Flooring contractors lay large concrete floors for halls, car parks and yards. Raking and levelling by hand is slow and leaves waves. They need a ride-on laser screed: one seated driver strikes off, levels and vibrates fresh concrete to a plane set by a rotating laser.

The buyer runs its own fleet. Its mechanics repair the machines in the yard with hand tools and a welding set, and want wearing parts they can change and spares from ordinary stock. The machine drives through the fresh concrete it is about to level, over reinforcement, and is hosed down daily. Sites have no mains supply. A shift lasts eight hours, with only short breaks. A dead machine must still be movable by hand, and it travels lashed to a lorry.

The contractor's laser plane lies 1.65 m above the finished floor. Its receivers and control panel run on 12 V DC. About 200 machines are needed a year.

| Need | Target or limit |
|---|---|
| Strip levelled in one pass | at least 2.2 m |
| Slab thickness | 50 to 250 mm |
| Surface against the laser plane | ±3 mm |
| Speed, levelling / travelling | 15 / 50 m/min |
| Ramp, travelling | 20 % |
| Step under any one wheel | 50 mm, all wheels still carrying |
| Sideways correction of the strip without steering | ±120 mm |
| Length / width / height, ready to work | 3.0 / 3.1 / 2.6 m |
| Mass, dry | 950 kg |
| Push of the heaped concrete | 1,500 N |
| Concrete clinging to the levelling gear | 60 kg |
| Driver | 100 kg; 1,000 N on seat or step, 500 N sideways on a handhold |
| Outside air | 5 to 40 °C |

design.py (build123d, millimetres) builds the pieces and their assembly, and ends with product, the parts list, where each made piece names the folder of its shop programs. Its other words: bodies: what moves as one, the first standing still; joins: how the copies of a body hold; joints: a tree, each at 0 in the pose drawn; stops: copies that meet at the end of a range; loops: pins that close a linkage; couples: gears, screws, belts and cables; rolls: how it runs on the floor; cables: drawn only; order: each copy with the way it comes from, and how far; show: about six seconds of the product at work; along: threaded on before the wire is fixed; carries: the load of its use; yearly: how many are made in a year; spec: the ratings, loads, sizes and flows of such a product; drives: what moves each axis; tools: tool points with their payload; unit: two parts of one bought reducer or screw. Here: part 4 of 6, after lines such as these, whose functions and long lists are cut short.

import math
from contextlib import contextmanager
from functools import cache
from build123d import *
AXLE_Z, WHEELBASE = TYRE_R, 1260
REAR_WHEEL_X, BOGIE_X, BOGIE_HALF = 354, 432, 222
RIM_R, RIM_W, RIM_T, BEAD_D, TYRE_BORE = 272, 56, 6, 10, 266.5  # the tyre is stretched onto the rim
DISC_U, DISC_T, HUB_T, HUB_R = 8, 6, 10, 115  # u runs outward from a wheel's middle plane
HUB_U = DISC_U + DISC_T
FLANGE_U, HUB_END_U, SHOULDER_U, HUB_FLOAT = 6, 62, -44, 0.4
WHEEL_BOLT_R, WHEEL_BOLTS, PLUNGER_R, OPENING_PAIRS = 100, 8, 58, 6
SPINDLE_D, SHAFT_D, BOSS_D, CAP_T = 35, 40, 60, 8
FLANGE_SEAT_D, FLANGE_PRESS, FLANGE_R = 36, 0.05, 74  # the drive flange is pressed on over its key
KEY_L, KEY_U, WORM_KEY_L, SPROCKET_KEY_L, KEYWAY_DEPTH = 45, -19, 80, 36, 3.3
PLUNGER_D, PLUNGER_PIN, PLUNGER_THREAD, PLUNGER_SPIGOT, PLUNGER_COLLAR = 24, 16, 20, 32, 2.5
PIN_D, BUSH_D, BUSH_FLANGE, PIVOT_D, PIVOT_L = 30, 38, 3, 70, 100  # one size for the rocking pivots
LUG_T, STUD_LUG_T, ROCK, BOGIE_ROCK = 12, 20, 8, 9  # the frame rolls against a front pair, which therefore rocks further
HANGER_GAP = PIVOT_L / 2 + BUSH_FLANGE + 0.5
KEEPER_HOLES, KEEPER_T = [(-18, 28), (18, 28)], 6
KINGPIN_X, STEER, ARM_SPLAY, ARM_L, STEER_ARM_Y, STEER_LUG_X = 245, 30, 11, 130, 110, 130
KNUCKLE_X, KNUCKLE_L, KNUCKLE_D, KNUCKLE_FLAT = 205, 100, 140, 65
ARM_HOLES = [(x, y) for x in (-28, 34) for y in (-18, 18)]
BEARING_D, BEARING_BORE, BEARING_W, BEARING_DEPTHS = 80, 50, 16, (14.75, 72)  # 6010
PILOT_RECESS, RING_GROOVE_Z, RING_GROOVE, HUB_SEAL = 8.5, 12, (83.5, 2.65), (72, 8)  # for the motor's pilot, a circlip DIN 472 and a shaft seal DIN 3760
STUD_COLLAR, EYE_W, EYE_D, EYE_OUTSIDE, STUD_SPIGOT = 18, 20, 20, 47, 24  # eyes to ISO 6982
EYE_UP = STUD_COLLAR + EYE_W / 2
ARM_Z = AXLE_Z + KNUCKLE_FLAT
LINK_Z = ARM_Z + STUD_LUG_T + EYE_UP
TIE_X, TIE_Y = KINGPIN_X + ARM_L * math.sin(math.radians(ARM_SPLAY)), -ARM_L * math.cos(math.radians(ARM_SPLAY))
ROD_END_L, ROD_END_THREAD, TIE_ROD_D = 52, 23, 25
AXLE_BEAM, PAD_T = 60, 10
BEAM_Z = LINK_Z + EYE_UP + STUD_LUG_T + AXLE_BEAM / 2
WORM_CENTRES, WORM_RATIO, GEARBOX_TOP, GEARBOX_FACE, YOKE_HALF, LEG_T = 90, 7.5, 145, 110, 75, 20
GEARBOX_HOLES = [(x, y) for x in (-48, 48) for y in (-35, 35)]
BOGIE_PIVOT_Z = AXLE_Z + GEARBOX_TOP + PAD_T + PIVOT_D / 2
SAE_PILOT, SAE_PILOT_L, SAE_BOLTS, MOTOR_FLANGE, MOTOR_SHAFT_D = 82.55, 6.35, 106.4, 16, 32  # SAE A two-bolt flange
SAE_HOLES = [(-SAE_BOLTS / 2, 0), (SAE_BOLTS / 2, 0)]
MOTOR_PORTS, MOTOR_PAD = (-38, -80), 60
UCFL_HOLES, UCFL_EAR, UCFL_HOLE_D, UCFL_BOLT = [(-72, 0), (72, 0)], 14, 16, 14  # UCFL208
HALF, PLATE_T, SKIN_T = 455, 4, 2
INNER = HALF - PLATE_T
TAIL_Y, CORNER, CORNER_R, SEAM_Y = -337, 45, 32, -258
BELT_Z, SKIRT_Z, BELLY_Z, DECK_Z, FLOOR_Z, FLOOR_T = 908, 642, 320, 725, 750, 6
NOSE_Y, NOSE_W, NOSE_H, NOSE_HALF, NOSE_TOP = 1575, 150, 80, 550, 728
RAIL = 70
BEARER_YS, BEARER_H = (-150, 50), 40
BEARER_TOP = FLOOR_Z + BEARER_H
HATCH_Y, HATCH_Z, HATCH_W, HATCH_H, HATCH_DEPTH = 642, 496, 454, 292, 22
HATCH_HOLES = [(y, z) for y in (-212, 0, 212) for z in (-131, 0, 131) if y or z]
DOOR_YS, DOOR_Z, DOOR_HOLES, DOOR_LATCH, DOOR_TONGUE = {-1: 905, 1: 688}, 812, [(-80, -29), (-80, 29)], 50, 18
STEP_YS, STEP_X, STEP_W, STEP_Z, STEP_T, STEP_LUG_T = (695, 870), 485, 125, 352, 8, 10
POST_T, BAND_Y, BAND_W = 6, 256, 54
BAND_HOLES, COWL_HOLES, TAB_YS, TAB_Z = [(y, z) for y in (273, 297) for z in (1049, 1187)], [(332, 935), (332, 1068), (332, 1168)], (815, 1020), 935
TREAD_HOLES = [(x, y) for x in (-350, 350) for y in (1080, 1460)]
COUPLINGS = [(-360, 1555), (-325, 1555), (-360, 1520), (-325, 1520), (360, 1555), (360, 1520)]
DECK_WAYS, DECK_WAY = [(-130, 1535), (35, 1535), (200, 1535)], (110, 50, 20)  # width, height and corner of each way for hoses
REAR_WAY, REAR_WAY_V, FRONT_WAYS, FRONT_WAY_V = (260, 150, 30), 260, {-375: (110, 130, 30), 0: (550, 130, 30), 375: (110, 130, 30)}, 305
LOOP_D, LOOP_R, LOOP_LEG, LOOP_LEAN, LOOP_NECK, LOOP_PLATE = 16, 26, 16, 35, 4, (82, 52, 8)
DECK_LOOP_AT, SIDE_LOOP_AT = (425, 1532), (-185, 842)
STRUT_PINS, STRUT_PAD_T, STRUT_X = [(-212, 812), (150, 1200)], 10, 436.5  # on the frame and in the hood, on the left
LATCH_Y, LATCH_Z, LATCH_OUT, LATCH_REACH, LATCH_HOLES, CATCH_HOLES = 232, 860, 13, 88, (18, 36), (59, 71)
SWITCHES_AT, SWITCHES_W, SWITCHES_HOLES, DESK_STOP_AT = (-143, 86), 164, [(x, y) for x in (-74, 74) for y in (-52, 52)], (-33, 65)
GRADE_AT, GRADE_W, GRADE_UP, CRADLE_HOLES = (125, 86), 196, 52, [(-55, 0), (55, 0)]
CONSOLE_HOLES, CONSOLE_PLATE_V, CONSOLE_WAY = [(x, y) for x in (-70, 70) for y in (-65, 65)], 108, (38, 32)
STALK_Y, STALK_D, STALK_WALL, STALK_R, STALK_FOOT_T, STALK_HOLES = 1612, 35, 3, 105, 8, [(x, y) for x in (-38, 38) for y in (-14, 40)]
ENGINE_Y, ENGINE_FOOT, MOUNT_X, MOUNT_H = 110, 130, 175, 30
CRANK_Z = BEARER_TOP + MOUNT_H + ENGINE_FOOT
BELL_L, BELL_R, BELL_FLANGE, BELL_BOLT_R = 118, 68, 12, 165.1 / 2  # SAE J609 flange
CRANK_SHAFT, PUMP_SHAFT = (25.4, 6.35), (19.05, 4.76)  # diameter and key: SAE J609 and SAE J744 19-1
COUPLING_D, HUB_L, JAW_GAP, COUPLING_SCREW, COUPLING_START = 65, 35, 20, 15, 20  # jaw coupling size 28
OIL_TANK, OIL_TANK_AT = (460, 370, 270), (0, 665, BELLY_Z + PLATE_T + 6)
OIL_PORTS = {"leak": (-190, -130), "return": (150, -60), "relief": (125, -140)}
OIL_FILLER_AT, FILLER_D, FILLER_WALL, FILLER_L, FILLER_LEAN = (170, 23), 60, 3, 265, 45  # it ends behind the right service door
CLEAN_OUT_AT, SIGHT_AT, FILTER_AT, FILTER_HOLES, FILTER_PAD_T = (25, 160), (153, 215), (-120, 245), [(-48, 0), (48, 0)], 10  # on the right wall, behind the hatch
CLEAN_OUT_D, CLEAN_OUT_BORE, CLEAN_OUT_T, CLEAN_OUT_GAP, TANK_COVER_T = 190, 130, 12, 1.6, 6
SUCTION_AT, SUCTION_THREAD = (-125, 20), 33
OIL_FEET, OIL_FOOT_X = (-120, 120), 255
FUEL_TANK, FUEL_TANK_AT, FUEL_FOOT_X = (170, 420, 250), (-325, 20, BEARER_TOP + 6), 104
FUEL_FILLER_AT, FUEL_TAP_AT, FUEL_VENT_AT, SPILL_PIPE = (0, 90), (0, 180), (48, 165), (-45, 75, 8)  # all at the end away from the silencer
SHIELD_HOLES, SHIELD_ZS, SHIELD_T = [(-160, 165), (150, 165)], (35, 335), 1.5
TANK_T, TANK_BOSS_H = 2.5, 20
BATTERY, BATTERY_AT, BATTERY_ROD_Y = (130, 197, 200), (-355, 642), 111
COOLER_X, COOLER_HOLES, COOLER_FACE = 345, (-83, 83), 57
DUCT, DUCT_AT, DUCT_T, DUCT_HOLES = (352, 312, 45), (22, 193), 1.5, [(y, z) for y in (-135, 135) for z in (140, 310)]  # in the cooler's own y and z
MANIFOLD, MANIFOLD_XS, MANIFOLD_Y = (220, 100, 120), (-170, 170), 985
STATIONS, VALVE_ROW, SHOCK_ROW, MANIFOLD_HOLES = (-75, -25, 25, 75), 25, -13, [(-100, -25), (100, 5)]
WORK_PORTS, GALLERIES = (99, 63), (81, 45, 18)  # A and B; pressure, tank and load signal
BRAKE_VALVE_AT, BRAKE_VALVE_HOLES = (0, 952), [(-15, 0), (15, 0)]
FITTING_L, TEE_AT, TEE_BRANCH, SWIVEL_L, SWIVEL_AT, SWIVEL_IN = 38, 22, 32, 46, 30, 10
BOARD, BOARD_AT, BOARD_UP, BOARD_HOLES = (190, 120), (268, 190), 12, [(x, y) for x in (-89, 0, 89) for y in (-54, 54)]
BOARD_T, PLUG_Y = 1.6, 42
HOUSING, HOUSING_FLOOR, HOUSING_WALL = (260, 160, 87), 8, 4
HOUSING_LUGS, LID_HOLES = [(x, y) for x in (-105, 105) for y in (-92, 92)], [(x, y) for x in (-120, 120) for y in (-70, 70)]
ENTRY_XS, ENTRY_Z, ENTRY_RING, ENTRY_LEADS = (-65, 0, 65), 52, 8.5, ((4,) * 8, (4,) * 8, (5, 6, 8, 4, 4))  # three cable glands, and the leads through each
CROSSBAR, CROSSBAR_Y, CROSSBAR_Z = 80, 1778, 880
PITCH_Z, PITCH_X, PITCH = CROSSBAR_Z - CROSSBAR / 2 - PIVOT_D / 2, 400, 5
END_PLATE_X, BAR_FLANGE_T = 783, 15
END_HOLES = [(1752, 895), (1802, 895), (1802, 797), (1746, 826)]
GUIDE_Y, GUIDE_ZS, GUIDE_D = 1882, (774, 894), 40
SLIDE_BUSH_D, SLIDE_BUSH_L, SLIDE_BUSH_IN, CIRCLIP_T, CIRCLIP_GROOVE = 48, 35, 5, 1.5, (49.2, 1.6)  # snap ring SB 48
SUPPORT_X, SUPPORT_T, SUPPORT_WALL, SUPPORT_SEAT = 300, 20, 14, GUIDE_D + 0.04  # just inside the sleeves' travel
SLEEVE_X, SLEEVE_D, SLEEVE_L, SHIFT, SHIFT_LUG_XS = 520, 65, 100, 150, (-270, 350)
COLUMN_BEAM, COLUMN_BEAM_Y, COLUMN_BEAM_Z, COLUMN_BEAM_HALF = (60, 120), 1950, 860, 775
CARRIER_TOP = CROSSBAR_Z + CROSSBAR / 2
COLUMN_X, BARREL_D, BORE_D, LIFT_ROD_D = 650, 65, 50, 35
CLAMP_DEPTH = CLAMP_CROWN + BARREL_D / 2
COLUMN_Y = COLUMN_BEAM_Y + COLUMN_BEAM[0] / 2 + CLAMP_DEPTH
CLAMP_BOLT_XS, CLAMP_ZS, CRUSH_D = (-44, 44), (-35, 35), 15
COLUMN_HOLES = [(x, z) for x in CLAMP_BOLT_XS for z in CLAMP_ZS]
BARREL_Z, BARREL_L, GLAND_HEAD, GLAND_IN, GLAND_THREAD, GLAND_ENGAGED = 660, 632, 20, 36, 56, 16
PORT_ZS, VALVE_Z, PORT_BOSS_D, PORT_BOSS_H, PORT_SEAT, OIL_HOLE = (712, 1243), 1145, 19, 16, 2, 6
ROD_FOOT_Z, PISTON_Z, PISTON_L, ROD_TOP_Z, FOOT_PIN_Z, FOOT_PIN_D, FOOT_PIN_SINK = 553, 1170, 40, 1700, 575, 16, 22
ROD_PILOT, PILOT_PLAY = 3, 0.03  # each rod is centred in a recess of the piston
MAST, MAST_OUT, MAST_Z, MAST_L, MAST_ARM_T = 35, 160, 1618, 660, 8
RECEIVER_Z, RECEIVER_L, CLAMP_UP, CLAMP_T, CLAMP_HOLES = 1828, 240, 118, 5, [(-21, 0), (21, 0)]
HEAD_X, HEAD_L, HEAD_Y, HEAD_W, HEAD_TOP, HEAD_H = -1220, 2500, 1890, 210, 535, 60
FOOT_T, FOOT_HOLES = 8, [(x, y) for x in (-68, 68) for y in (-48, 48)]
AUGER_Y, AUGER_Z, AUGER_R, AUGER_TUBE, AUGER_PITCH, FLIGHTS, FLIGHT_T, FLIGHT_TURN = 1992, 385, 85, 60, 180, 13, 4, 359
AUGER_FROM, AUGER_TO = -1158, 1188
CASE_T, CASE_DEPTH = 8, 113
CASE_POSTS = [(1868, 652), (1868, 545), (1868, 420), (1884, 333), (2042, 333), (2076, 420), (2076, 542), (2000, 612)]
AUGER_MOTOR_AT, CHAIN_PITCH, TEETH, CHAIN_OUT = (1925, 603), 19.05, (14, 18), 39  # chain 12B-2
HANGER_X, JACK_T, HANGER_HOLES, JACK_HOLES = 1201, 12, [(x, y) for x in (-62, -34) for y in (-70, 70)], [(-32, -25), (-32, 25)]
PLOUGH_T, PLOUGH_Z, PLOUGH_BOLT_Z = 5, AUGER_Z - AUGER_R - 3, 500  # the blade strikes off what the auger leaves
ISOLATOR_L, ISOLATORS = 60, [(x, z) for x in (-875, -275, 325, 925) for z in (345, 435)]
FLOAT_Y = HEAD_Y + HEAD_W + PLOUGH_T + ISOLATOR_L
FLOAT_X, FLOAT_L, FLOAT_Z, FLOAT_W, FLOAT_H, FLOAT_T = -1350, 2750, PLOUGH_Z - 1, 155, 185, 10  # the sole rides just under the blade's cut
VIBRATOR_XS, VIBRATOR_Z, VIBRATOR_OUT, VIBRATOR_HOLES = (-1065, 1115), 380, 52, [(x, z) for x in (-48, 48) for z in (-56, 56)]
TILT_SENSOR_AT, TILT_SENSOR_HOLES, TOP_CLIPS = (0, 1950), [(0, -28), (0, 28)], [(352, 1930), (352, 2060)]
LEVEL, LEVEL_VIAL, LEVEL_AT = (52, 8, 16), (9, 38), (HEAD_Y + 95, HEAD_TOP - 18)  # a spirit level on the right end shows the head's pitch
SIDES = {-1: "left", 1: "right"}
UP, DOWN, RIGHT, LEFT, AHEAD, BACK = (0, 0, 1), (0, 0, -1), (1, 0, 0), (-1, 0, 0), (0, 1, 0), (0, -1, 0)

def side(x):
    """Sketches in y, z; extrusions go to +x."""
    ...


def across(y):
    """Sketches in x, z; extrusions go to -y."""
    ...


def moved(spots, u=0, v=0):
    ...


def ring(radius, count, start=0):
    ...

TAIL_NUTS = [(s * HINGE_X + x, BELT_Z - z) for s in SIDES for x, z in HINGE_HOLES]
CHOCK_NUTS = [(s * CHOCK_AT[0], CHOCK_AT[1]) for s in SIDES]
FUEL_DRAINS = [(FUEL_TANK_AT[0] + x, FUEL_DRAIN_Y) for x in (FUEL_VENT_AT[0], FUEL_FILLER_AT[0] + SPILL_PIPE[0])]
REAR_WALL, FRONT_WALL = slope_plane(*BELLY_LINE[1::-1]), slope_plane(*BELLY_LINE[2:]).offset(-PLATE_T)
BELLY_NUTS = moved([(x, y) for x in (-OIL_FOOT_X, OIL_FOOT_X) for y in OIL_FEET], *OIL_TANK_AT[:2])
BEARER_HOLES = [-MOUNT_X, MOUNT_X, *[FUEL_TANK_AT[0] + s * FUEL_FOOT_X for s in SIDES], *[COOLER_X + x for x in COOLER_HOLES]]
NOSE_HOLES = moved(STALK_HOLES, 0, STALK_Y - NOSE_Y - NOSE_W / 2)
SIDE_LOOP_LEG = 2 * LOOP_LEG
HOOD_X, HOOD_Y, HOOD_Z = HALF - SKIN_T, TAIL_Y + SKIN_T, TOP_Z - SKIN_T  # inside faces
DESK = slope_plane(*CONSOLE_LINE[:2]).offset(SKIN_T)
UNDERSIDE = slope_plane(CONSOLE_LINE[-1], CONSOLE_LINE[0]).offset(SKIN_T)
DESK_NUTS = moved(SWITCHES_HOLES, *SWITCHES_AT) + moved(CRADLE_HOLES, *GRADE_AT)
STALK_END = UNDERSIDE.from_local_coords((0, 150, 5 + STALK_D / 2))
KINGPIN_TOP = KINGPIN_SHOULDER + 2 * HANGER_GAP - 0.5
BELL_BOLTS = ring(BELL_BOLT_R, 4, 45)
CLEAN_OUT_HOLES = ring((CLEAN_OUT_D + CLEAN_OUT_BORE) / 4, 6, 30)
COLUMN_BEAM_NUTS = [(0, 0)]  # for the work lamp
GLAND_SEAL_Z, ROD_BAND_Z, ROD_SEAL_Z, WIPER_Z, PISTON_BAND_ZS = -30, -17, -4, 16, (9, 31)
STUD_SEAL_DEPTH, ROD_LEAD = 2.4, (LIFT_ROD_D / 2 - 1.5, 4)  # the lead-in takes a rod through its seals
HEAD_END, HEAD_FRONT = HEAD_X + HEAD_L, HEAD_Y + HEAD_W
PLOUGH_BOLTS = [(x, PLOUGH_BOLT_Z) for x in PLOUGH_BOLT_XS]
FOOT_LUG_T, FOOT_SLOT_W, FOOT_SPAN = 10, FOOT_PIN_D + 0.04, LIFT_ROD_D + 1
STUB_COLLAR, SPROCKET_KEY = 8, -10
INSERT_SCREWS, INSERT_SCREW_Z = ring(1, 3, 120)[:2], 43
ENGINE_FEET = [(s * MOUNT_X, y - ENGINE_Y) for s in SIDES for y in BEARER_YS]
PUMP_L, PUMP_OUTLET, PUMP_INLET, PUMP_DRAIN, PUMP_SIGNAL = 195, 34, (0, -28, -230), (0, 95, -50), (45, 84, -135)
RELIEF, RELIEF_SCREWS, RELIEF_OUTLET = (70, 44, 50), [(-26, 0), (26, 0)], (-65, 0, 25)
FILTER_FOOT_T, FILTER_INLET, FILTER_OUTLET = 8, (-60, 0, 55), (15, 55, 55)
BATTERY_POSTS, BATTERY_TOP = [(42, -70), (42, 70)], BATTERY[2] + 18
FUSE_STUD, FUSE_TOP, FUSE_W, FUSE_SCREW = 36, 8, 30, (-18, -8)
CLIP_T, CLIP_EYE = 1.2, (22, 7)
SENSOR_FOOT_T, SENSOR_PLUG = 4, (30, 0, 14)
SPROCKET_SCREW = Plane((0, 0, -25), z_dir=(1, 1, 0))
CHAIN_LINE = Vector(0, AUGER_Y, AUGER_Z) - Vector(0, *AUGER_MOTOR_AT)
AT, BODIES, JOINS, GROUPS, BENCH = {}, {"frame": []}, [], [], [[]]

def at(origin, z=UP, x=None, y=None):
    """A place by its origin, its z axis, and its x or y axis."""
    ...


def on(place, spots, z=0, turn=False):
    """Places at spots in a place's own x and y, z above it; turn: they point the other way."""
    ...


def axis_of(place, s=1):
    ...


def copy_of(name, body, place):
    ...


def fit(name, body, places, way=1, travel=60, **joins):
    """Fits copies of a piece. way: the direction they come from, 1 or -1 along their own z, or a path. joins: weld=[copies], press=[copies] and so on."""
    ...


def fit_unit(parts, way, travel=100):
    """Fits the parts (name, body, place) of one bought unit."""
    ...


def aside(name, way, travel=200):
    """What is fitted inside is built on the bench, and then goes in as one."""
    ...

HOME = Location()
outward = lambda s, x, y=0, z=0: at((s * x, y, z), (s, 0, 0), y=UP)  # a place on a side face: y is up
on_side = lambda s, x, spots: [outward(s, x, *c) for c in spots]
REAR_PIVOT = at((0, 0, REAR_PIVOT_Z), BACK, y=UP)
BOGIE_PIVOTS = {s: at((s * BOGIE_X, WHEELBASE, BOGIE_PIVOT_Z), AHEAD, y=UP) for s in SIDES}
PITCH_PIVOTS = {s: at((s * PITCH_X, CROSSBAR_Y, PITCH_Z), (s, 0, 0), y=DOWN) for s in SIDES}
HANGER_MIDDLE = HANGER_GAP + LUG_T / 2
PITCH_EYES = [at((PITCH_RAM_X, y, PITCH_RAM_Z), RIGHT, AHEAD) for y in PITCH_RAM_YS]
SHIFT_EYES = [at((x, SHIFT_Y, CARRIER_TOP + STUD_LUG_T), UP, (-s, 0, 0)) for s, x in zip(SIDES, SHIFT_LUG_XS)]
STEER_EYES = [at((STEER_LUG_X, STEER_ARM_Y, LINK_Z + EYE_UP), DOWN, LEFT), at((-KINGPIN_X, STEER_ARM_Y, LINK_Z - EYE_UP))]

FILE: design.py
TIE_EYES = {s: at((s * TIE_X, TIE_Y, LINK_Z - EYE_UP)) for s in SIDES}
STRUT_PADS = [at((-x, *c), RIGHT) for x, c in zip((INNER, HOOD_X), STRUT_PINS)]
STRUT_FOOT, STRUT_TOP = (Vector(-STRUT_X, *c) for c in STRUT_PINS)
eye_centre = lambda stud: (stud * Pos(0, 0, EYE_UP)).position


def fit_panel(name, body, nuts, way, travel, **joins):
    """A thin panel, with its clinch nuts pressed in first."""
    with aside(name.lower(), way, travel):
        panel = fit(name, body, HOME, **joins)
        fit("Clinch nut", body, nuts, travel=8, press=panel)
    return panel


def fit_weld_nuts(d, places, plate):
    fit(f"Weld nut M{d}", "frame", places, travel=8, weld=plate)


def fit_round_nuts(body, top, spots, tube):
    """Threads in a tube's wall, welded in flush."""
    fit("Round nut", body, on(top, spots, -12), travel=16, weld=tube)


def fit_edge_trim(size, places, plate):
    fit(f"Edge trim {size[0]} x {size[1]}", "frame", places, travel=10, snap=plate)


def fit_bushes(boss, place, body, name="Pivot bush"):
    fit(name, body, [place * Rot(turn, 0, 0) * Pos(0, 0, PIVOT_L / 2) for turn in (0, 180)], travel=34, press=boss)
    fit("Grease nipple", body, place * at((PIVOT_D / 2, 0, 0), RIGHT))


def fit_pivot_pin(place):
    face = HANGER_GAP + LUG_T
    fit("Pivot pin", "frame", place, travel=150)
    fit("Pin keeper", "frame", place * Pos(0, 0, face), tuple(Plane(place).y_dir), 8)
    fit("Keeper bolt", "frame", on(place, KEEPER_HOLES, face + KEEPER_T), travel=25)


def secure_eye(stud, body):
    top = STUD_COLLAR + EYE_W + 0.5
    fit("Eye washer", body, stud * Pos(0, 0, top), travel=10)
    fit("Eye bolt", body, stud * Pos(0, 0, top + 2), travel=20)


def fit_ram(name, eyes, owners):
    """A cylinder, pushed over its eye studs."""
    (a, b), way = map(eye_centre, eyes), axis_of(eyes[0])
    fit_unit([(f"{name} cylinder", f"{name.lower()} barrel", at(a, way, b - a)), (f"{name} rod", f"{name.lower()} rod", at(b, way, b - a))], way)
    for stud, owner in zip(eyes, owners):
        secure_eye(stud, owner)


def fit_motor(name, place, body, rotor, key):
    fit_unit([(f"{name} motor", body, place), (f"{name} motor shaft", rotor, at(place.position, axis_of(place), key))], axis_of(place, -1), 70)
    fit("Motor screw" if name != "Auger" else "Auger motor screw", body, on(place, SAE_HOLES, -MOTOR_FLANGE, True), travel=42)
    fit("Large fitting", body, [place * at((0, MOTOR_PAD, z), AHEAD) for z in MOTOR_PORTS], travel=15)


def fit_flange_bearing(place, body, rotor, travel):
    fit_unit([("Flange bearing", body, place), ("Bearing insert", rotor, place)], axis_of(place), travel)


def lock_insert(place, rotor):
    fit("Insert screw", rotor, [place * at(Vector(*c) * (SHAFT_D / 2 + 7.99) + (0, 0, INSERT_SCREW_Z), (*c, 0)) for c in INSERT_SCREWS], travel=12)


def fit_wheel(place, body, shaft):
    fit("Wheel key", body, place * at((FLANGE_SEAT_D / 2 - 5, 0, KEY_U), RIGHT, y=UP), travel=15)
    fit("Drive flange", body, place, travel=110, press=shaft)
    with aside(f"wheel {len(AT['Drive flange'])}", axis_of(place), 120):
        disc = fit("Wheel disc", body, place * Pos(0, 0, DISC_U))
        rim = fit("Wheel rim", body, place, weld=disc)
        for s in SIDES:
            fit("Rim bead", body, place * Pos(0, 0, s * (RIM_W + BEAD_D) / 2), s, weld=rim)
        fit("Tyre", body, place, travel=90, press=rim)
        with aside(f"hub {len(AT['Drive flange'])}", axis_of(place), 40):
            plate = fit("Hub plate", body, place * Pos(0, 0, HUB_U))
            fit("Hub boss", body, place, -1, weld=plate)
            seat = place * Pos(PLUNGER_R, 0, HUB_U + HUB_T)
            fit("Plunger boss", body, seat, weld=plate)
            fit("Drive plunger", body, seat * Pos(0, 0, PLUNGER_COLLAR))
        bolts = ring(WHEEL_BOLT_R, WHEEL_BOLTS, 22.5)
        fit("Wheel bolt", body, on(place, bolts, HUB_U + HUB_T), travel=35)
        fit("Wheel nut", body, on(place, bolts, DISC_U, True), travel=20)
    fit_cap(place * Pos(0, 0, HUB_END_U), body)


def fit_cap(place, body):
    fit("End cap", body, place, travel=15)
    fit("Cap screw", body, place * Pos(0, 0, CAP_T), travel=35)

def build_frame():
    belly = fit("Belly", "frame", HOME)
    plates = {s: fit(f"Side plate {n}", "frame", HOME, (s, 0, 0), weld=belly) for s, n in SIDES.items()}
    sides = plates[-1] + plates[1]
    floor = fit("Floor", "frame", HOME, UP, 200, weld=sides + belly)
    tail = fit("Tail plate", "frame", HOME, BACK, 100, weld=sides + floor)
    deck = fit("Deck", "frame", HOME, UP, 200, weld=sides + belly)
    fit("Kick plate", "frame", HOME, UP, 200, weld=sides + deck)
    fit("Battery frame", "frame", BATTERY_PLACE, travel=650, weld=belly)
    rails = {s: fit("Deck rail", "frame", Pos(s * (INNER - RAIL / 2), NOSE_Y, DECK_Z - PLATE_T - RAIL / 2), AHEAD, 600, weld=deck + plates[s]) for s in SIDES}
    nose_at = (NOSE_Y + NOSE_W / 2, NOSE_TOP - NOSE_H / 2)
    nose = fit("Nose tube", "frame", Pos(0, *nose_at), AHEAD, weld=sides + deck + rails[-1] + rails[1])
    fit("Nose cap", "frame", [outward(s, NOSE_HALF, *nose_at) for s in SIDES], weld=nose)
    fit_round_nuts("frame", Pos(0, nose_at[0], NOSE_TOP), NOSE_HOLES, nose)
    for y in BEARER_YS:
        bearer = fit("Bearer", "frame", Pos(0, y, FLOOR_Z + BEARER_H / 2), UP, 200, weld=floor)
        fit_round_nuts("frame", Pos(0, y, BEARER_TOP), [(x, 0) for x in BEARER_HOLES], bearer)
    fit_weld_nuts(5, on(Location(across(TAIL_Y + PLATE_T)), TAIL_NUTS, 0, True), tail)
    fit_weld_nuts(6, on(HOME, TREAD_HOLES, DECK_Z - PLATE_T, True), deck)
    fit_weld_nuts(8, on(HOME, BELLY_NUTS, BELLY_Z, True), belly)
    fit_weld_nuts(8, on(Location(across(TAIL_Y + PLATE_T)), CHOCK_NUTS, 0, True), tail)
    fit("Axle hanger", "frame", on(REAR_PIVOT, [(0, 0)], HANGER_MIDDLE) + on(REAR_PIVOT, [(0, 0)], -HANGER_MIDDLE), DOWN, 200, weld=floor)
    for s in SIDES:
        hangers = fit("Bogie hanger", "frame", [at((s * BOGIE_X, WHEELBASE + k * HANGER_MIDDLE, BOGIE_PIVOT_Z), (0, -s, 0), y=UP) for k in SIDES], DOWN, weld=rails[s])
        fit("Bogie cheek", "frame", at((s * (INNER - RAIL), WHEELBASE, BOGIE_PIVOT_Z), (-s, 0, 0), y=UP), weld=rails[s] + hangers)
        fit("Pitch hanger", "frame", [at((s * PITCH_X + k * HANGER_MIDDLE, CROSSBAR_Y, PITCH_Z), LEFT, y=DOWN) for k in SIDES], UP, 100, weld=nose)
        fit_weld_nuts(6, on(outward(s, INNER, HATCH_Y, HATCH_Z), HATCH_HOLES, 0, True) + on(outward(s, INNER, DOOR_YS[s], DOOR_Z), DOOR_HOLES, 0, True), plates[s])
        fit_weld_nuts(5, on(outward(s, INNER, LATCH_Y, LATCH_Z), [(0, z) for z in LATCH_HOLES], 0, True), plates[s])
        fit("Cover post", "frame", Pos(s * (INNER - POST_T / 2), 0, 0), UP, 100, weld=plates[s])
        fit("Cover tab", "frame", [Pos(s * (INNER - POST_T / 2), y, TAB_Z) for y in TAB_YS], UP, weld=plates[s])
        fit("Step lug", "frame", [at((0, y + k * (STEP_T + STEP_LUG_T) / 2, 0), UP, (s, 0, 0)) for y, k in zip(STEP_YS, (1, -1))], DOWN, weld=belly)
        side_pad, deck_pad = outward(s, HALF, *SIDE_LOOP_AT), at((s * DECK_LOOP_AT[0], DECK_LOOP_AT[1], DECK_Z), UP, AHEAD)
        fit("Side loop", "frame", side_pad * Pos(0, SIDE_LOOP_LEG - 22, LOOP_PLATE[2] + LOOP_D / 2), weld=fit("Lashing plate", "frame", side_pad, weld=plates[s]))
        fit("Lashing loop", "frame", deck_pad * Pos(0, 0, LOOP_PLATE[2]), weld=fit("Lashing plate", "frame", deck_pad, weld=deck))
    fit("Strut pad", "frame", STRUT_PADS[0], weld=plates[-1])
    post = fit("Pitch post", "frame", PITCH_EYES[0], UP, weld=nose)
    fit("Eye stud", "frame", PITCH_EYES[0], weld=post)
    fit("Grommet", "frame", on(HOME, FUEL_DRAINS, FLOOR_Z - FLOOR_T), travel=15, snap=floor)
    fit_edge_trim(DECK_WAY, on(HOME, DECK_WAYS, DECK_Z - PLATE_T), deck)
    fit_edge_trim(REAR_WAY, Location(REAR_WALL) * Pos(0, REAR_WAY_V), belly)
    for x, way in FRONT_WAYS.items():
        fit_edge_trim(way, Location(FRONT_WALL) * Pos(x, FRONT_WAY_V), belly)


OIL_WALL, FUEL_WALL = (Pos(*origin) * outward(1, size[0] / 2 + TANK_T) for origin, size in ((OIL_TANK_AT, OIL_TANK), (FUEL_TANK_AT, FUEL_TANK)))
FILTER = OIL_WALL * Pos(*FILTER_AT, FILTER_PAD_T)


def dress_oil_tank(top, shell, lid):
    drain, sight = Pos(*OIL_TANK_AT) * Rot(180, 0, 0), OIL_WALL * Pos(*SIGHT_AT)
    filler = top * Pos(*OIL_FILLER_AT) * Rot(0, FILLER_LEAN, 0)
    fit("Tank boss", "frame", on(top, OIL_PORTS.values()), weld=lid)
    fit("Suction boss", "frame", on(top, [SUCTION_AT]), weld=lid)
    fit("Filler neck", "frame", filler * Pos(0, 0, FILLER_L), weld=fit("Filler pipe", "frame", filler, UP, weld=lid))
    fit("Tank boss", "frame", [drain, sight], weld=shell)
    fit("Tank ring", "frame", OIL_WALL * Pos(*CLEAN_OUT_AT), weld=shell)
    fit("Filter pad", "frame", OIL_WALL * Pos(*FILTER_AT), weld=shell)
    fit("Suction pipe", "frame", on(top, [SUCTION_AT], TANK_BOSS_H), travel=270)
    fit("Dip pipe", "frame", on(top, OIL_PORTS.values(), TANK_BOSS_H), travel=270)
    fit("Breather", "frame", filler * Pos(0, 0, FILLER_L + 35))
    fit("Drain plug", "frame", drain * Pos(0, 0, TANK_BOSS_H), travel=20)
    fit("Sight glass", "frame", sight * Pos(0, 0, TANK_BOSS_H), travel=20)


def dress_fuel_tank(top, shell, lid):
    fit("Tank boss", "frame", on(top, [FUEL_TAP_AT, FUEL_VENT_AT]), weld=lid)
    neck = fit("Filler neck", "frame", on(top, [FUEL_FILLER_AT]), weld=lid)
    fit("Shield pad", "frame", on(FUEL_WALL, SHIELD_HOLES), weld=shell)
    fit("Dip pipe", "frame", on(top, [FUEL_TAP_AT], TANK_BOSS_H), travel=250)
    fit("Vent valve", "frame", on(top, [FUEL_VENT_AT], TANK_BOSS_H), travel=20)
    fit("Spill tray", "frame", on(top, [FUEL_FILLER_AT]), press=neck)
    fit("Fuel cap", "frame", on(top, [FUEL_FILLER_AT], 35))


def build_tank(name, size, origin, feet, hole_x, dress, travel):
    place = Pos(*origin)
    with aside(f"{name.lower()} tank", UP, travel):
        shell = fit(f"{name} tank shell", "frame", place)
        lid = fit(f"{name} tank lid", "frame", place, UP, size[2] + 10, weld=shell)
        fit(f"{name} tank foot", "frame", on(place, [(0, y) for y in feet], -6), DOWN, weld=shell)
        dress(place * Pos(0, 0, size[2] + TANK_T), shell, lid)
    fit("Foot bolt", "frame", on(place, [(s * hole_x, y) for s in SIDES for y in feet]), travel=25)


CRANK = at((0, ENGINE_Y, CRANK_Z), AHEAD, UP)
PUMP = at((0, ENGINE_Y + BELL_L, CRANK_Z), BACK, y=UP)
RELIEF_PLACE = PUMP * at((0, PUMP_OUTLET, -PUMP_L), DOWN, LEFT)
PUMP_TEE = RELIEF_PLACE * Pos(0, 0, RELIEF[2])
COOLER = Pos(COOLER_X, sum(BEARER_YS) / 2, BEARER_TOP)
BATTERY_PLACE = Pos(*BATTERY_AT, BELLY_Z + PLATE_T)
MAIN_FUSE = BATTERY_PLACE * Pos(*BATTERY_POSTS[0], BATTERY_TOP)
VALVES = {  # for each station: its valve, what sits in its shock cavity, and the way its tees point if it feeds two motors
    -1: [("Cartridge valve", "Shock valve", LEFT), ("Cartridge valve", "Shock valve", None), ("Lift valve", "Cavity plug", None), ("Cartridge valve", "Shock valve", RIGHT)],
    1: [("Pitch valve", "Cavity plug", None), ("Ram valve", "Shock valve", None), ("Lift valve", "Cavity plug", None), ("Ram valve", "Shock valve", None)]}
BRAKE_PLACE = Pos(*BRAKE_VALVE_AT, DECK_Z)
BOARD_PLACE = Pos(*BOARD_AT, FLOOR_Z + HOUSING_FLOOR + BOARD_UP)


def build_oil_tank():
    build_tank("Oil", OIL_TANK, OIL_TANK_AT, OIL_FEET, OIL_FOOT_X, dress_oil_tank, 650)
    clean_out = OIL_WALL * Pos(*CLEAN_OUT_AT, CLEAN_OUT_T)
    fit("Tank gasket", "frame", clean_out, travel=20)
    fit("Tank cover", "frame", clean_out * Pos(0, 0, CLEAN_OUT_GAP), travel=20)
    fit("Tank bolt", "frame", on(clean_out, CLEAN_OUT_HOLES, CLEAN_OUT_GAP + TANK_COVER_T), travel=25)
    fit("Return filter", "frame", FILTER, [(20, 0, 0), (0, 0, 560)])
    fit("Tank bolt", "frame", on(FILTER, FILTER_HOLES, FILTER_FOOT_T), travel=25)


def fit_jaw_hub(name, place, d):
    fit(name, "crank", place)
    fit("Set screw", "crank", place * at((0, -d / 2 - 10, COUPLING_SCREW), BACK), travel=30)


def build_engine():
    mounts = moved(ENGINE_FEET, 0, ENGINE_Y)
    fit("Engine mount", "frame", on(HOME, mounts, BEARER_TOP), travel=20)
    with aside("engine", UP, 500):
        case = Pos(0, ENGINE_Y, CRANK_Z)
        fit_unit([*[(name, "frame", case) for name in ("Engine", "Engine cowl", "Air cleaner", "Silencer")], ("Crankshaft", "crank", CRANK)], UP)
        fit_jaw_hub("Pump coupling", CRANK * Pos(0, 0, COUPLING_START), CRANK_SHAFT[0])
        fit("Coupling spider", "crank", CRANK * Pos(0, 0, COUPLING_START + HUB_L + 0.1), travel=25)
        bell = at(CRANK.position, AHEAD, y=UP)
        fit("Bell housing", "frame", bell, travel=110)
        fit("Flange bolt", "frame", on(bell, BELL_BOLTS, BELL_FLANGE), travel=35)
        with aside("pump", AHEAD, 70):
            shaft = at(PUMP.position, BACK, UP)
            fit_unit([("Pump", "frame", PUMP), ("Pump shaft", "crank", shaft)], AHEAD, 60)
            fit_jaw_hub("Pump hub", shaft * Pos(0, 0, BELL_L - COUPLING_START - JAW_GAP - 2 * HUB_L), PUMP_SHAFT[0])
        fit("Pump screw", "frame", on(PUMP, SAE_HOLES, -MOTOR_FLANGE, True), travel=35)
        fit("Relief valve", "frame", RELIEF_PLACE)
        fit("Relief screw", "frame", on(PUMP_TEE, RELIEF_SCREWS), travel=70)
        fit("Large tee", "frame", PUMP_TEE, travel=20)
    for x, y in mounts:
        fit("Lock nut M8", "frame", Pos(x, y, BEARER_TOP + MOUNT_H + 10), [(0, 0, 15), (x, 0, 0), (0, 0, 400)])


def build_power_pack():
    build_tank("Fuel", FUEL_TANK, FUEL_TANK_AT, [y - FUEL_TANK_AT[1] for y in BEARER_YS], FUEL_FOOT_X, dress_fuel_tank, 450)
    fit("Heat shield", "frame", Pos(*FUEL_TANK_AT), UP, 400)
    fit("Shield screw", "frame", on(FUEL_WALL, SHIELD_HOLES, STRUT_PAD_T + SHIELD_T), travel=12)
    rods = [(0, s * BATTERY_ROD_Y) for s in SIDES]
    battery = fit("Battery", "frame", BATTERY_PLACE, travel=650)
    with aside("main fuse", UP, 30):
        fit("Main fuse", "frame", MAIN_FUSE, clamp=battery)
        fit("Terminal screw", "frame", MAIN_FUSE * outward(-1, FUSE_W / 2, *FUSE_SCREW), travel=30)
    fit("Battery rod", "frame", on(BATTERY_PLACE, rods, 220), travel=20)
    fit("Battery bar", "frame", BATTERY_PLACE * Pos(0, 0, BATTERY[2]), travel=400)
    fit("Battery nut", "frame", on(BATTERY_PLACE, rods, BATTERY[2] + 5) + on(BATTERY_PLACE, rods, -PLATE_T, True), travel=25)
    for s, x in zip(SIDES, MANIFOLD_XS):
        place = Pos(x, MANIFOLD_Y, DECK_Z)
        with aside(f"{SIDES[s]} manifold", UP, 250):
            fit("Manifold", "frame", place)
            for u, (valve, shock, branch) in zip(STATIONS, VALVES[s]):
                ports = [place * at((u, -MANIFOLD[1] / 2, z), BACK, branch) for z in WORK_PORTS]
                fit(shock, "frame", place * Pos(u, SHOCK_ROW, MANIFOLD[2]), travel=50)
                fit(valve, "frame", place * Pos(u, VALVE_ROW, MANIFOLD[2]), travel=100)
                fit("Tee adapter" if branch else "Hose fitting", "frame", ports, travel=20)
                if branch:
                    fit("Tee", "frame", [port * Pos(0, 0, FITTING_L - SWIVEL_IN) for port in ports], travel=20)
            inner = ("Large fitting", "Gallery plug")[::-s]  # the brake valve takes pressure from the left and drains to the right
            for end, pieces in ((s, ("Large fitting", "Large fitting", "Hose fitting")), (-s, (*inner, "Signal plug"))):
                for piece, z in zip(pieces, GALLERIES):
                    fit(piece, "frame", place * outward(end, MANIFOLD[0] / 2, VALVE_ROW, z), travel=20)
        fit("Foot bolt", "frame", on(place, MANIFOLD_HOLES, -PLATE_T, True), travel=25)
    fit("Brake valve", "frame", BRAKE_PLACE, travel=250)
    fit("Foot bolt", "frame", on(BRAKE_PLACE, BRAKE_VALVE_HOLES, -PLATE_T, True), travel=25)
    fit("Deck coupling", "frame", on(HOME, COUPLINGS, DECK_Z), travel=40)
    fit("Coupling nut", "frame", on(HOME, COUPLINGS, DECK_Z - PLATE_T, True), travel=35)
    box = Pos(*BOARD_AT, FLOOR_Z)
    with aside("controller", UP, 600):
        fit("Board box", "frame", box)
        for piece, x in zip(("Coil gland", "Coil gland", "Supply gland"), ENTRY_XS):
            fit(piece, "frame", box * at((x, HOUSING[1] / 2, ENTRY_Z), AHEAD, y=UP), travel=15)
        fit("Board spacer", "frame", on(BOARD_PLACE, BOARD_HOLES, -BOARD_UP), travel=15)
        fit("Driver board", "frame", BOARD_PLACE, travel=100)
        fit("Small screw", "frame", on(BOARD_PLACE, BOARD_HOLES, BOARD_T), travel=15)
        fit("Board cover", "frame", box * Pos(0, 0, HOUSING[2]))
        fit("Leaf screw", "frame", on(box, LID_HOLES, HOUSING[2] + HOUSING_WALL), travel=15)
    fit("Leaf screw", "frame", on(box, HOUSING_LUGS, HOUSING_WALL), travel=15)
    fit("Oil cooler", "frame", COOLER, travel=450)
    fit("Foot bolt", "frame", on(HOME, [(COOLER_X + x, y) for x in COOLER_HOLES for y in BEARER_YS], BEARER_TOP + 5), travel=25)
    duct = COOLER * outward(1, COOLER_FACE)
    fit("Cooler duct", "frame", duct, UP, 400)
    fit("Panel screw", "frame", on(duct, DUCT_HOLES, DUCT_T), travel=20)


def build_knuckle(s):
    body, wheel = f"{SIDES[s]} knuckle", f"{SIDES[s]} rear wheel"
    housing, hub = outward(s, KNUCKLE_X, 0, AXLE_Z), at((s * REAR_WHEEL_X, 0, AXLE_Z), (s, 0, 0), AHEAD)
    arm_top = ARM_Z + STUD_LUG_T
    with aside(body, DOWN, 160):
        knuckle = fit("Knuckle", body, housing)
        with aside(f"{SIDES[s]} stub axle", (-s, 0, 0), 220):
            stub = fit("Stub axle", wheel, hub)
            fit("Bearing spacer", body, housing * Pos(0, 0, BEARING_DEPTHS[0] + BEARING_W + 0.05), -1, 80)
            for depth, way in zip(BEARING_DEPTHS, (-s, s)):
                inner, _ = fit_unit([("Bearing inner ring", wheel, housing * Pos(0, 0, depth)), ("Bearing outer ring", body, housing * Pos(0, 0, depth))], (way, 0, 0), 150)
                JOINS.append([inner, *stub, "press"])
        fit("Bearing circlip", body, housing * Pos(0, 0, RING_GROOVE_Z), -1, 20, snap=knuckle)
        fit("Hub seal", body, housing * Pos(0, 0, KNUCKLE_L - HUB_SEAL[1] - 1), travel=125, press=knuckle)
        fit_motor("Rear", at(housing.position, (s, 0, 0), y=AHEAD), body, wheel, AHEAD)
        with aside(f"{SIDES[s]} steering arm", UP, 40):
            arm = fit("Steering arm", body, at((s * KINGPIN_X, 0, ARM_Z + STUD_LUG_T / 2), (0, 0, s), y=AHEAD))
            fit("Kingpin", body, Pos(s * KINGPIN_X, 0, arm_top), weld=arm)
            fit("Eye stud", body, [TIE_EYES[s]] + STEER_EYES[1:] * (s < 0), weld=arm)
        fit("Arm screw", body, on(HOME, [(s * (KINGPIN_X + x), y) for x, y in ARM_HOLES], arm_top), travel=40)
    fit_cap(Pos(s * KINGPIN_X, 0, arm_top + KINGPIN_TOP), body)
    return hub, wheel, stub


def build_rear_axle():
    with aside("rear axle", DOWN, 450):
        beam = fit("Axle beam", "rear axle", Pos(0, 0, BEAM_Z))
        seats = [at((s * KINGPIN_X, 0, BEAM_Z), UP, BACK) for s in SIDES]
        bosses = [fit("Kingpin boss", "rear axle", seat, (s, 0, 0), weld=beam) for s, seat in zip(SIDES, seats)]
        pad = fit("Axle pad", "rear axle", Pos(0, 0, BEAM_Z + AXLE_BEAM / 2), weld=beam)
        fit_bushes(fit("Pivot boss", "rear axle", REAR_PIVOT, UP, weld=pad), REAR_PIVOT, "rear axle")
        lug = fit("Steering lug", "rear axle", STEER_EYES[0], weld=beam)
        fit("Eye stud", "rear axle", STEER_EYES[0], weld=lug)
        for boss, seat in zip(bosses, seats):
            fit_bushes(boss, seat, "rear axle", "Kingpin bush")
        fit_ram("Steering", STEER_EYES, ["rear axle"])
        hubs = [build_knuckle(s) for s in SIDES]
        secure_eye(STEER_EYES[1], "left knuckle")
        with aside("tie rod", UP, 40):
            fit("Tie rod", "tie rod", at((0, TIE_Y, LINK_Z), RIGHT))
            for s in SIDES:
                fit("Rod end nut", "tie rod", outward(s, TIE_X - ROD_END_L - 8, TIE_Y, LINK_Z), travel=35)
                fit("Rod end", "tie rod", at(eye_centre(TIE_EYES[s]), UP, (s, 0, 0)), (s, 0, 0), 30)
        for s in SIDES:
            secure_eye(TIE_EYES[s], f"{SIDES[s]} knuckle")
    fit_pivot_pin(REAR_PIVOT)
    for hub in hubs:
        fit_wheel(*hub)


def build_bogie(s):
    body, wheels, worm = f"{SIDES[s]} bogie", f"{SIDES[s]} front wheels", f"{SIDES[s]} worm"
    centre = Pos(s * BOGIE_X, WHEELBASE, AXLE_Z)
    axle, motor = centre * at((0, 0, 0), RIGHT, UP), centre * at((0, -GEARBOX_FACE, WORM_CENTRES), AHEAD, y=UP)
    with aside(body, DOWN, 420):
        top = fit("Yoke top", body, centre * Pos(0, 0, GEARBOX_TOP))
        fit("Yoke leg", body, [centre * outward(k, YOKE_HALF) for k in SIDES], DOWN, weld=top)
        boss = at(BOGIE_PIVOTS[s].position, AHEAD, (s, 0, 0))
        fit_bushes(fit("Pivot boss", body, boss, UP, weld=top), boss, body)
        fit_unit([("Gearbox", body, centre), ("Worm", worm, at(motor.position, AHEAD, UP)), ("Worm wheel", wheels, axle)], DOWN, 260)
        fit("Gearbox bolt", body, on(centre, GEARBOX_HOLES, GEARBOX_TOP + PAD_T), travel=30)
        with aside(f"{SIDES[s]} front shaft", RIGHT, 380):
            shaft = fit("Front shaft", wheels, axle)
            fit("Worm wheel key", wheels, axle * at((SHAFT_D / 2 - 5, 0, 0), RIGHT, y=UP), travel=15)
        fit_motor("Front", motor, body, worm, UP)
        for k in SIDES:
            bearing = centre * at((k * (YOKE_HALF + LEG_T), 0, 0), (k, 0, 0), UP)
            fit_flange_bearing(bearing, body, wheels, 210)
            fit("Bearing bolt", body, on(bearing, UCFL_HOLES, UCFL_EAR), travel=35)
            lock_insert(bearing, wheels)
            fit_wheel(centre * at((k * BOGIE_HALF, 0, 0), (k, 0, 0), UP), wheels, shaft)
    fit_pivot_pin(BOGIE_PIVOTS[s])


def build_column(s):
    rod, foot = f"{SIDES[s]} lift rod", at((s * COLUMN_X, COLUMN_Y, 0), UP, (s, 0, 0))
    plate_at = at((s * COLUMN_X, COLUMN_BEAM_Y + COLUMN_BEAM[0] / 2, COLUMN_BEAM_Z), AHEAD, y=UP)
    port = lambda z, out=0, y=UP: foot * at((BARREL_D / 2 + out, 0, z), RIGHT, y=y)
    halves = lambda turn: [foot * Pos(0, 0, COLUMN_BEAM_Z + z) * Rot(0, 0, turn + 90 - 90 * s) for z in CLAMP_ZS]
    fit("Column bolt", "carriage", on(plate_at, COLUMN_HOLES, -COLUMN_BEAM[0], True), travel=165)
    fit("Column clamp", "carriage", halves(0), AHEAD, 110)
    with aside(f"{SIDES[s]} column", AHEAD, 110):
        barrel = fit("Barrel", "carriage", foot * Pos(0, 0, BARREL_Z))
        fit("Port boss", "carriage", [port(z) for z in (*PORT_ZS, VALVE_Z)], weld=barrel)
        with aside(rod, UP, 760):
            fit("Lower rod", rod, foot * Pos(0, 0, ROD_FOOT_Z))
            fit("Piston stud", rod, foot * Pos(0, 0, PISTON_Z + PISTON_L + 30), travel=40)
            piston = fit("Piston", rod, foot * Pos(0, 0, PISTON_Z), travel=80)
            fit("Piston seal", rod, foot * Pos(0, 0, PISTON_Z + PISTON_L / 2))
            fit("Piston band", rod, [foot * Pos(0, 0, PISTON_Z + z) for z in PISTON_BAND_ZS])
            fit("Stud seal", rod, foot * Pos(0, 0, PISTON_Z + PISTON_L - ROD_PILOT - STUD_SEAL_DEPTH / 2))
            fit("Upper rod", rod, foot * Pos(0, 0, PISTON_Z + PISTON_L - ROD_PILOT), travel=40)
        fit("Upper stop tube", rod, foot * Pos(0, 0, PISTON_Z + PISTON_L), travel=500, rests=piston)
        spacer = fit("Lower stop tube", "carriage", foot * Pos(0, 0, BARREL_Z + GLAND_IN), -1, 300)
        for end, gland, travel in (("lower", foot * at((0, 0, BARREL_Z), DOWN), 150), ("upper", foot * Pos(0, 0, BARREL_Z + BARREL_L), 450)):
            with aside(f"{SIDES[s]} {end} gland", axis_of(gland), travel):
                fit("Gland", "carriage", gland)
                fit("Gland seal", "carriage", gland * Pos(0, 0, GLAND_SEAL_Z), -1, 15)
                for piece, z in (("Rod band", ROD_BAND_Z), ("Rod seal", ROD_SEAL_Z), ("Wiper", WIPER_Z)):
                    fit(piece, "carriage", gland * Pos(0, 0, z), travel=45)
        JOINS.append([*spacer, f"Gland-{len(AT['Gland']) - 1}", "rests"])  # it lies loose round the rod, on the lower gland
        fit("Port elbow", "carriage", [port(z, PORT_BOSS_H, y) for z, y in zip(PORT_ZS, (UP, DOWN))], travel=20)
        valve = port(VALVE_Z, PORT_BOSS_H, (0, 0, -s))
        with aside(f"{SIDES[s]} load valve", axis_of(valve), 20):
            fit("Load valve", "carriage", valve)
            fit("Valve nut", "carriage", valve, -1, 20)  # locks it upright
    fit("Column clamp", "carriage", halves(180), AHEAD, 70)  # the bolts draw both halves onto the barrel
    fit("Lock nut M10", "carriage", on(plate_at, COLUMN_HOLES, 2 * CLAMP_DEPTH), travel=25)


def build_carrier():
    with aside("carrier", AHEAD, 250):
        bar = fit("Crossbar", "carrier", Pos(0, CROSSBAR_Y, CROSSBAR_Z))
        for s in SIDES:
            fit("Crossbar flange", "carrier", Pos(s * (END_PLATE_X - BAR_FLANGE_T / 2), 0, 0), (s, 0, 0), weld=bar)
        bosses = {s: fit("Pivot boss", "carrier", at(PITCH_PIVOTS[s].position, RIGHT, BACK), DOWN, weld=bar) for s in SIDES}
        fit("Rod support", "carrier", [Pos(s * SUPPORT_X, 0, 0) for s in SIDES], AHEAD, 80, weld=bar)
        for name, stud in (("Pitch lever", PITCH_EYES[1]), ("Shift lug", SHIFT_EYES[0])):
            fit("Eye stud", "carrier", stud, weld=fit(name, "carrier", stud, UP, weld=bar))
        for s in SIDES:
            fit_bushes(bosses[s], at(PITCH_PIVOTS[s].position, RIGHT, BACK), "carrier")
        with aside("carriage", AHEAD, 120):
            beam = fit("Column beam", "carriage", Pos(0, COLUMN_BEAM_Y, COLUMN_BEAM_Z))
            fit("Crush tube", "carriage", [at((s * COLUMN_X + x, COLUMN_BEAM_Y, COLUMN_BEAM_Z + z), AHEAD) for s in SIDES for x, z in COLUMN_HOLES], travel=70, weld=beam)
            fit_round_nuts("carriage", Pos(0, COLUMN_BEAM_Y, CARRIER_TOP), COLUMN_BEAM_NUTS, beam)
            fit("Column beam cap", "carriage", [outward(s, COLUMN_BEAM_HALF, COLUMN_BEAM_Y, COLUMN_BEAM_Z) for s in SIDES], weld=beam)
            fit("Eye stud", "carriage", SHIFT_EYES[1], weld=fit("Shift lug", "carriage", SHIFT_EYES[1], weld=beam))
            sleeves = []
            for s in SIDES:
                cheek = fit("Sleeve cheek", "carriage", Pos(s * SLEEVE_X, 0, 0), BACK, weld=beam)
                sleeves += [(place, fit("Slide sleeve", "carriage", place, weld=cheek)) for place in on_side(s, SLEEVE_X, [(GUIDE_Y, z) for z in GUIDE_ZS])]
            for place, sleeve in sleeves:
                ends = [place * Rot(turn, 0, 0) * Pos(0, 0, SLEEVE_L / 2 - SLIDE_BUSH_IN) for turn in (0, 180)]
                fit("Slide bush", "carriage", ends, travel=45, press=sleeve)
                fit("Circlip", "carriage", ends, travel=10, snap=sleeve)
            for s in SIDES:
                build_column(s)
            with aside("lamp", UP, 30):
                fit("Work lamp", "carriage", Pos(0, COLUMN_BEAM_Y, CARRIER_TOP))
                fit("Lamp nut", "carriage", Pos(0, COLUMN_BEAM_Y, CARRIER_TOP), -1, 20)  # locks it as it is aimed
        fit("Guide rod", "carrier", [at((0, GUIDE_Y, z), RIGHT) for z in GUIDE_ZS], travel=1570)
        for s in SIDES:
            fit("End plate", "carrier", Pos(s * (END_PLATE_X + LUG_T / 2), 0, 0), (s, 0, 0))
            fit("End plate bolt", "carrier", on_side(s, END_PLATE_X + LUG_T, END_HOLES), travel=30)
            fit("Guide washer", "carrier", on_side(s, END_PLATE_X + LUG_T, [(GUIDE_Y, z) for z in GUIDE_ZS]), travel=10)
            fit("Guide bolt", "carrier", on_side(s, END_PLATE_X + LUG_T + 3, [(GUIDE_Y, z) for z in GUIDE_ZS]), travel=45)
        fit_ram("Shift", SHIFT_EYES, ("carrier", "carriage"))
    for s in SIDES:
        fit_pivot_pin(PITCH_PIVOTS[s])
    fit_ram("Pitch", PITCH_EYES, ("frame", "carrier"))


AUGER_MOTOR = at((HEAD_X, *AUGER_MOTOR_AT), LEFT, y=UP)
CHAIN_X = HEAD_X - CASE_T - CHAIN_OUT
VIBRATOR_Y = FLOAT_Y + FLOAT_T + VIBRATOR_OUT
CLIPPED_BOLTS = [PLOUGH_BOLTS[k] for k in (1, 3, 5, 6)]


def build_auger():
    along = lambda x, z=RIGHT: at((x, AUGER_Y, AUGER_Z), z, UP)
    with aside("auger", [(150, 0, 0), (0, 0, -150)]):
        tube = fit("Auger tube", "auger", along(AUGER_FROM))
        fit("Drive stub", "auger", along(AUGER_FROM, LEFT), weld=tube)
        fit("Idle stub", "auger", along(AUGER_TO), weld=tube)
        for k in range(FLIGHTS):
            start = AUGER_FROM + 3 + k * AUGER_PITCH
            fit("Auger flight", "auger", along(start) * Rot(0, 0, -60), RIGHT, AUGER_TO + 90 - start, weld=tube)

def build_head():
    top, case = Pos(0, 0, HEAD_TOP), Location(side(HEAD_X - CASE_T))
    facing = lambda y, spots, way: [at((x, y, z), way, RIGHT) for x, z in spots]
    with aside("head", DOWN, 100):
        beam = fit("Head beam", "head", HOME)
        case_plate = fit("Case plate", "head", HOME, LEFT, weld=beam)
        fit("Case post", "head", on(case, CASE_POSTS, 0, True))
        fit("Post bolt", "head", on(case, CASE_POSTS, CASE_T), travel=25)
        end = fit("Head end", "head", Pos(HEAD_END, HEAD_Y, HEAD_TOP - HEAD_H), RIGHT, weld=beam)
        for s, lug in zip(SIDES, ("Foot lug", "Slotted lug")):
            foot = top * Pos(s * COLUMN_X, COLUMN_Y, 0)
            with aside(f"{SIDES[s]} foot", UP, 30):
                plate = fit("Foot plate", "head", foot)
                fit(lug, "head", [at((s * COLUMN_X, COLUMN_Y + k * (FOOT_SPAN + FOOT_LUG_T) / 2, FOOT_PIN_Z), BACK, RIGHT) for k in SIDES], UP, weld=plate)
            fit("Head bolt", "head", on(foot, FOOT_HOLES, FOOT_T), travel=35)
            fit("Lock nut M10", "head", on(foot, FOOT_HOLES, -PLATE_T, True), travel=80)
        sensor, clips = top * Pos(*TILT_SENSOR_AT, 0), [at((*c, HEAD_TOP), UP, AHEAD) for c in TOP_CLIPS]
        fit("Tilt sensor", "head", sensor)
        fit("Spirit level", "head", outward(1, HEAD_END + PLATE_T, *LEVEL_AT), travel=20, glue=end)
        fit("Sensor bolt", "head", on(sensor, TILT_SENSOR_HOLES, SENSOR_FOOT_T), travel=25)
        fit("Sensor nut", "head", on(sensor, TILT_SENSOR_HOLES, -PLATE_T, True), travel=80)
        fit("Cable clip", "head", clips, travel=20)
        fit("Head bolt", "head", on(top, TOP_CLIPS, CLIP_T), travel=35)
        fit("Lock nut M10", "head", on(top, TOP_CLIPS, -PLATE_T, True), travel=80)
        with aside("plough", AHEAD, 60):
            fit("Plough", "head", at((0, HEAD_FRONT + PLOUGH_T, 0), BACK, RIGHT))
            fit("Isolator", "head", facing(HEAD_FRONT + PLOUGH_T, ISOLATORS, AHEAD), travel=30)
            fit("Lock nut M10", "head", facing(HEAD_FRONT, ISOLATORS, BACK), travel=25)
        fit("Cable clip", "head", facing(HEAD_FRONT + PLOUGH_T, CLIPPED_BOLTS, AHEAD), travel=20)
        fit("Plough bolt", "head", [place for c in PLOUGH_BOLTS for place in facing(HEAD_FRONT + PLOUGH_T + CLIP_T * (c in CLIPPED_BOLTS), [c], AHEAD)], travel=30)
        fit("Lock nut M10", "head", facing(HEAD_FRONT - PLATE_T, PLOUGH_BOLTS, BACK), travel=20)
        with aside("vibrating beam", AHEAD, 60):
            fit("Vibrating beam", "head", Pos(0, FLOAT_Y, FLOAT_Z))
            for s, x in zip(SIDES, VIBRATOR_XS):
                place, bolts = Pos(x, VIBRATOR_Y, VIBRATOR_Z), moved(VIBRATOR_HOLES, x, VIBRATOR_Z)
                fit_unit([("Vibrator", "head", place), ("Vibrator rotor", f"{SIDES[s]} vibrator", place)], AHEAD, 160)
                fit("Vibrator bolt", "head", facing(FLOAT_Y + FLOAT_T + 10, bolts, AHEAD), travel=35)
                fit("Lock nut M8", "head", facing(FLOAT_Y, bolts, BACK), travel=20)
        fit("Lock nut M10", "head", facing(FLOAT_Y + FLOAT_T, ISOLATORS, AHEAD), travel=25)
        bearings = [at((x, AUGER_Y, AUGER_Z), RIGHT, AHEAD) for x in (HEAD_X, HANGER_X + CASE_T)]
        fit_flange_bearing(bearings[0], "head", "auger", 60)
        fit("Auger bearing bolt", "head", on(bearings[0], UCFL_HOLES, -CASE_T, True), travel=50)
        fit("Lock nut M14", "head", on(bearings[0], UCFL_HOLES, UCFL_EAR), travel=30)
        build_auger()
        jack = top * Pos(HANGER_X, AUGER_Y, 0)
        with aside("bearing hanger", [(69, 0, 0), (0, 0, -58), (120, 0, 0)]):
            fit("Bearing hanger", "head", Pos(HANGER_X, AUGER_Y, AUGER_Z))
            fit("Auger bearing bolt", "head", on(bearings[1], UCFL_HOLES, -CASE_T, True), travel=50)
        fit("Jack plate", "head", jack)
        fit("Hanger bolt", "head", on(jack, HANGER_HOLES, JACK_T), travel=45)
        for x, y in HANGER_HOLES:
            fit("Lock nut M10", "head", on(jack, [(x, y)], -PLATE_T - CASE_T, True), [(0, 0, -25), (0, -72 - y, 0), (0, 0, -35), (0, -200, 0)])
        for k, hole in enumerate(JACK_HOLES, 1):
            with aside(f"jack screw {k}", UP, 30):
                fit("Jack screw", "head", on(jack, [hole], 70 - PLATE_T))
                fit("Jack nut", "head", on(jack, [hole], JACK_T), -1, 30)
        fit_flange_bearing(bearings[1], "head", "auger", 90)
        fit("Lock nut M14", "head", on(bearings[1], UCFL_HOLES, UCFL_EAR), travel=30)
        for bearing in bearings:
            lock_insert(bearing, "auger")
        fit_motor("Auger", AUGER_MOTOR, "head", "auger motor", UP)
        fit("Lock nut M12", "head", on(AUGER_MOTOR, SAE_HOLES, CASE_T), travel=20)
        fit("Sprocket key", "auger", at((CHAIN_X - SPROCKET_KEY, AUGER_Y, AUGER_Z + MOTOR_SHAFT_D / 2 - 5), UP, AHEAD), travel=15)
        for name, body, centre in (("Motor sprocket", "auger motor", AUGER_MOTOR_AT), ("Auger sprocket", "auger", (AUGER_Y, AUGER_Z))):
            place = at((CHAIN_X, *centre), LEFT, UP)
            fit(name, body, place)
            fit("Set screw", body, place * Location(SPROCKET_SCREW.offset(MOTOR_SHAFT_D / 2 + 10)), travel=20)
        BENCH[-1].append({"put": [copy_of("Chain", "head", at((CHAIN_X, *AUGER_MOTOR_AT), LEFT, CHAIN_LINE))], "in_place": "threaded"})
        fit("Case gasket", "head", case, LEFT, 120, glue=case_plate)
        with aside("chain case", LEFT, 120):
            cover = fit("Case cover", "head", case)
            fit("Case front wall", "head", case, AHEAD, weld=cover + fit("Case rear wall", "head", case, BACK, weld=cover))
        fit("Panel screw", "head", on(case, CASE_POSTS, -CASE_DEPTH - SKIN_T, True), travel=20)
    for s in SIDES:
        rod, foot = f"{SIDES[s]} lift rod", Pos(s * COLUMN_X, COLUMN_Y, 0)
        pin = foot * at((0, 0, FOOT_PIN_Z), AHEAD)
        head_z = FOOT_SPAN / 2 + FOOT_LUG_T + 3.5
        with aside(f"{SIDES[s]} foot pin", AHEAD, 250):
            fit("Foot pin", rod, pin * Pos(0, 0, head_z - 60))
            fit("Guide washer", rod, pin * Pos(0, 0, head_z - 3), -1, 85)
        for name, z in (("Pin washer", head_z - 60), ("Lock nut M12", head_z - 62.5)):
            fit(name, rod, on(pin, [(0, 0)], z, True), [(0, -150, 0), (0, 0, -450)])
        with aside(f"{SIDES[s]} mast", UP, 100):
            mast = fit("Mast", rod, foot * Pos(0, MAST_OUT, MAST_Z))
            arm = fit("Mast arm", rod, foot * Pos(0, 0, ROD_TOP_Z), BACK, weld=mast)
            fit("Mast brace", rod, foot * Pos(0, 0, ROD_TOP_Z), BACK, 140, weld=mast + arm)
            place = foot * Pos(0, MAST_OUT, RECEIVER_Z)
            JOINS.append([fit_unit([("Receiver", rod, place), ("Receiver window", rod, place)], AHEAD, 60)[0], mast[0], "clamp"])
            bar = place * at((0, -MAST / 2, CLAMP_UP), BACK, RIGHT)
            fit("Clamp bar", rod, bar, travel=20, clamp=mast)
            fit("Clamp screw", rod, on(bar, CLAMP_HOLES, CLAMP_T), travel=75)
            fit("Mast plug", rod, foot * Pos(0, MAST_OUT, MAST_Z + MAST_L), travel=20, press=mast)
        fit("Mast knob", rod, foot * Pos(0, 0, ROD_TOP_Z + MAST_ARM_T), travel=35)


CONSOLE_PLATE = Location(UNDERSIDE) * Pos(0, CONSOLE_PLATE_V, 0)
SWITCHES, CRADLE, DESK_STOP = (Location(DESK) * Pos(*c, 0) for c in (SWITCHES_AT, GRADE_AT, DESK_STOP_AT))


def build_console():
    foot = Pos(0, STALK_Y, NOSE_TOP)
    with aside("console", UP, 100):
        pan = fit_panel("Console pan", "frame", on(CONSOLE_PLATE, CONSOLE_HOLES, -SKIN_T, True), UP, 60)
        fit_panel("Console top", "frame", on(Location(DESK), DESK_NUTS, -SKIN_T, True), (0, 0.5, 1), 200, weld=pan)
        cradle = fit("Cradle", "frame", CRADLE)
        fit("Cover screw", "frame", on(CRADLE, CRADLE_HOLES, 3), travel=15)
        fit("Desk grommet", "frame", CRADLE * Pos(0, 0, -SKIN_T), travel=15, snap=cradle)
        panel = CRADLE * Pos(0, 0, GRADE_UP)
        fit_unit([("Grade panel", "frame", panel), ("Grade keypad", "frame", panel)], axis_of(panel))
        fit("Cradle knob", "frame", [panel * outward(s, GRADE_W / 2 + 3) for s in SIDES], travel=25)
        fit("Stop button", "frame", DESK_STOP)  # in front of the driver
        fit("Stop button nut", "frame", on(DESK_STOP, [(0, 0)], -SKIN_T, True), [tuple(DESK.z_dir * -45), (SWITCHES_AT[0] - DESK_STOP_AT[0], 0, 0), tuple(DESK.z_dir * 80)])
        fit("Switch panel", "frame", SWITCHES)
        fit("Leaf screw", "frame", on(SWITCHES, SWITCHES_HOLES, 6), travel=20)
        with aside("stalk", axis_of(CONSOLE_PLATE), 60):
            stalk = fit("Stalk", "frame", HOME)
            fit("Stalk foot", "frame", foot, DOWN, weld=stalk)
            plate = fit("Console plate", "frame", CONSOLE_PLATE, -1, weld=stalk)
            fit("Console grommet", "frame", CONSOLE_PLATE * Pos(CONSOLE_WAY[0], -CONSOLE_WAY[1]), -1, 15, snap=plate)
            fit("Stalk plug", "frame", at(STALK_END, UNDERSIDE.y_dir), travel=20, press=stalk)
        fit("Leaf screw", "frame", on(CONSOLE_PLATE, CONSOLE_HOLES, 5), travel=20)
    fit("Foot bolt", "frame", on(foot, STALK_HOLES, STALK_FOOT_T), travel=25)
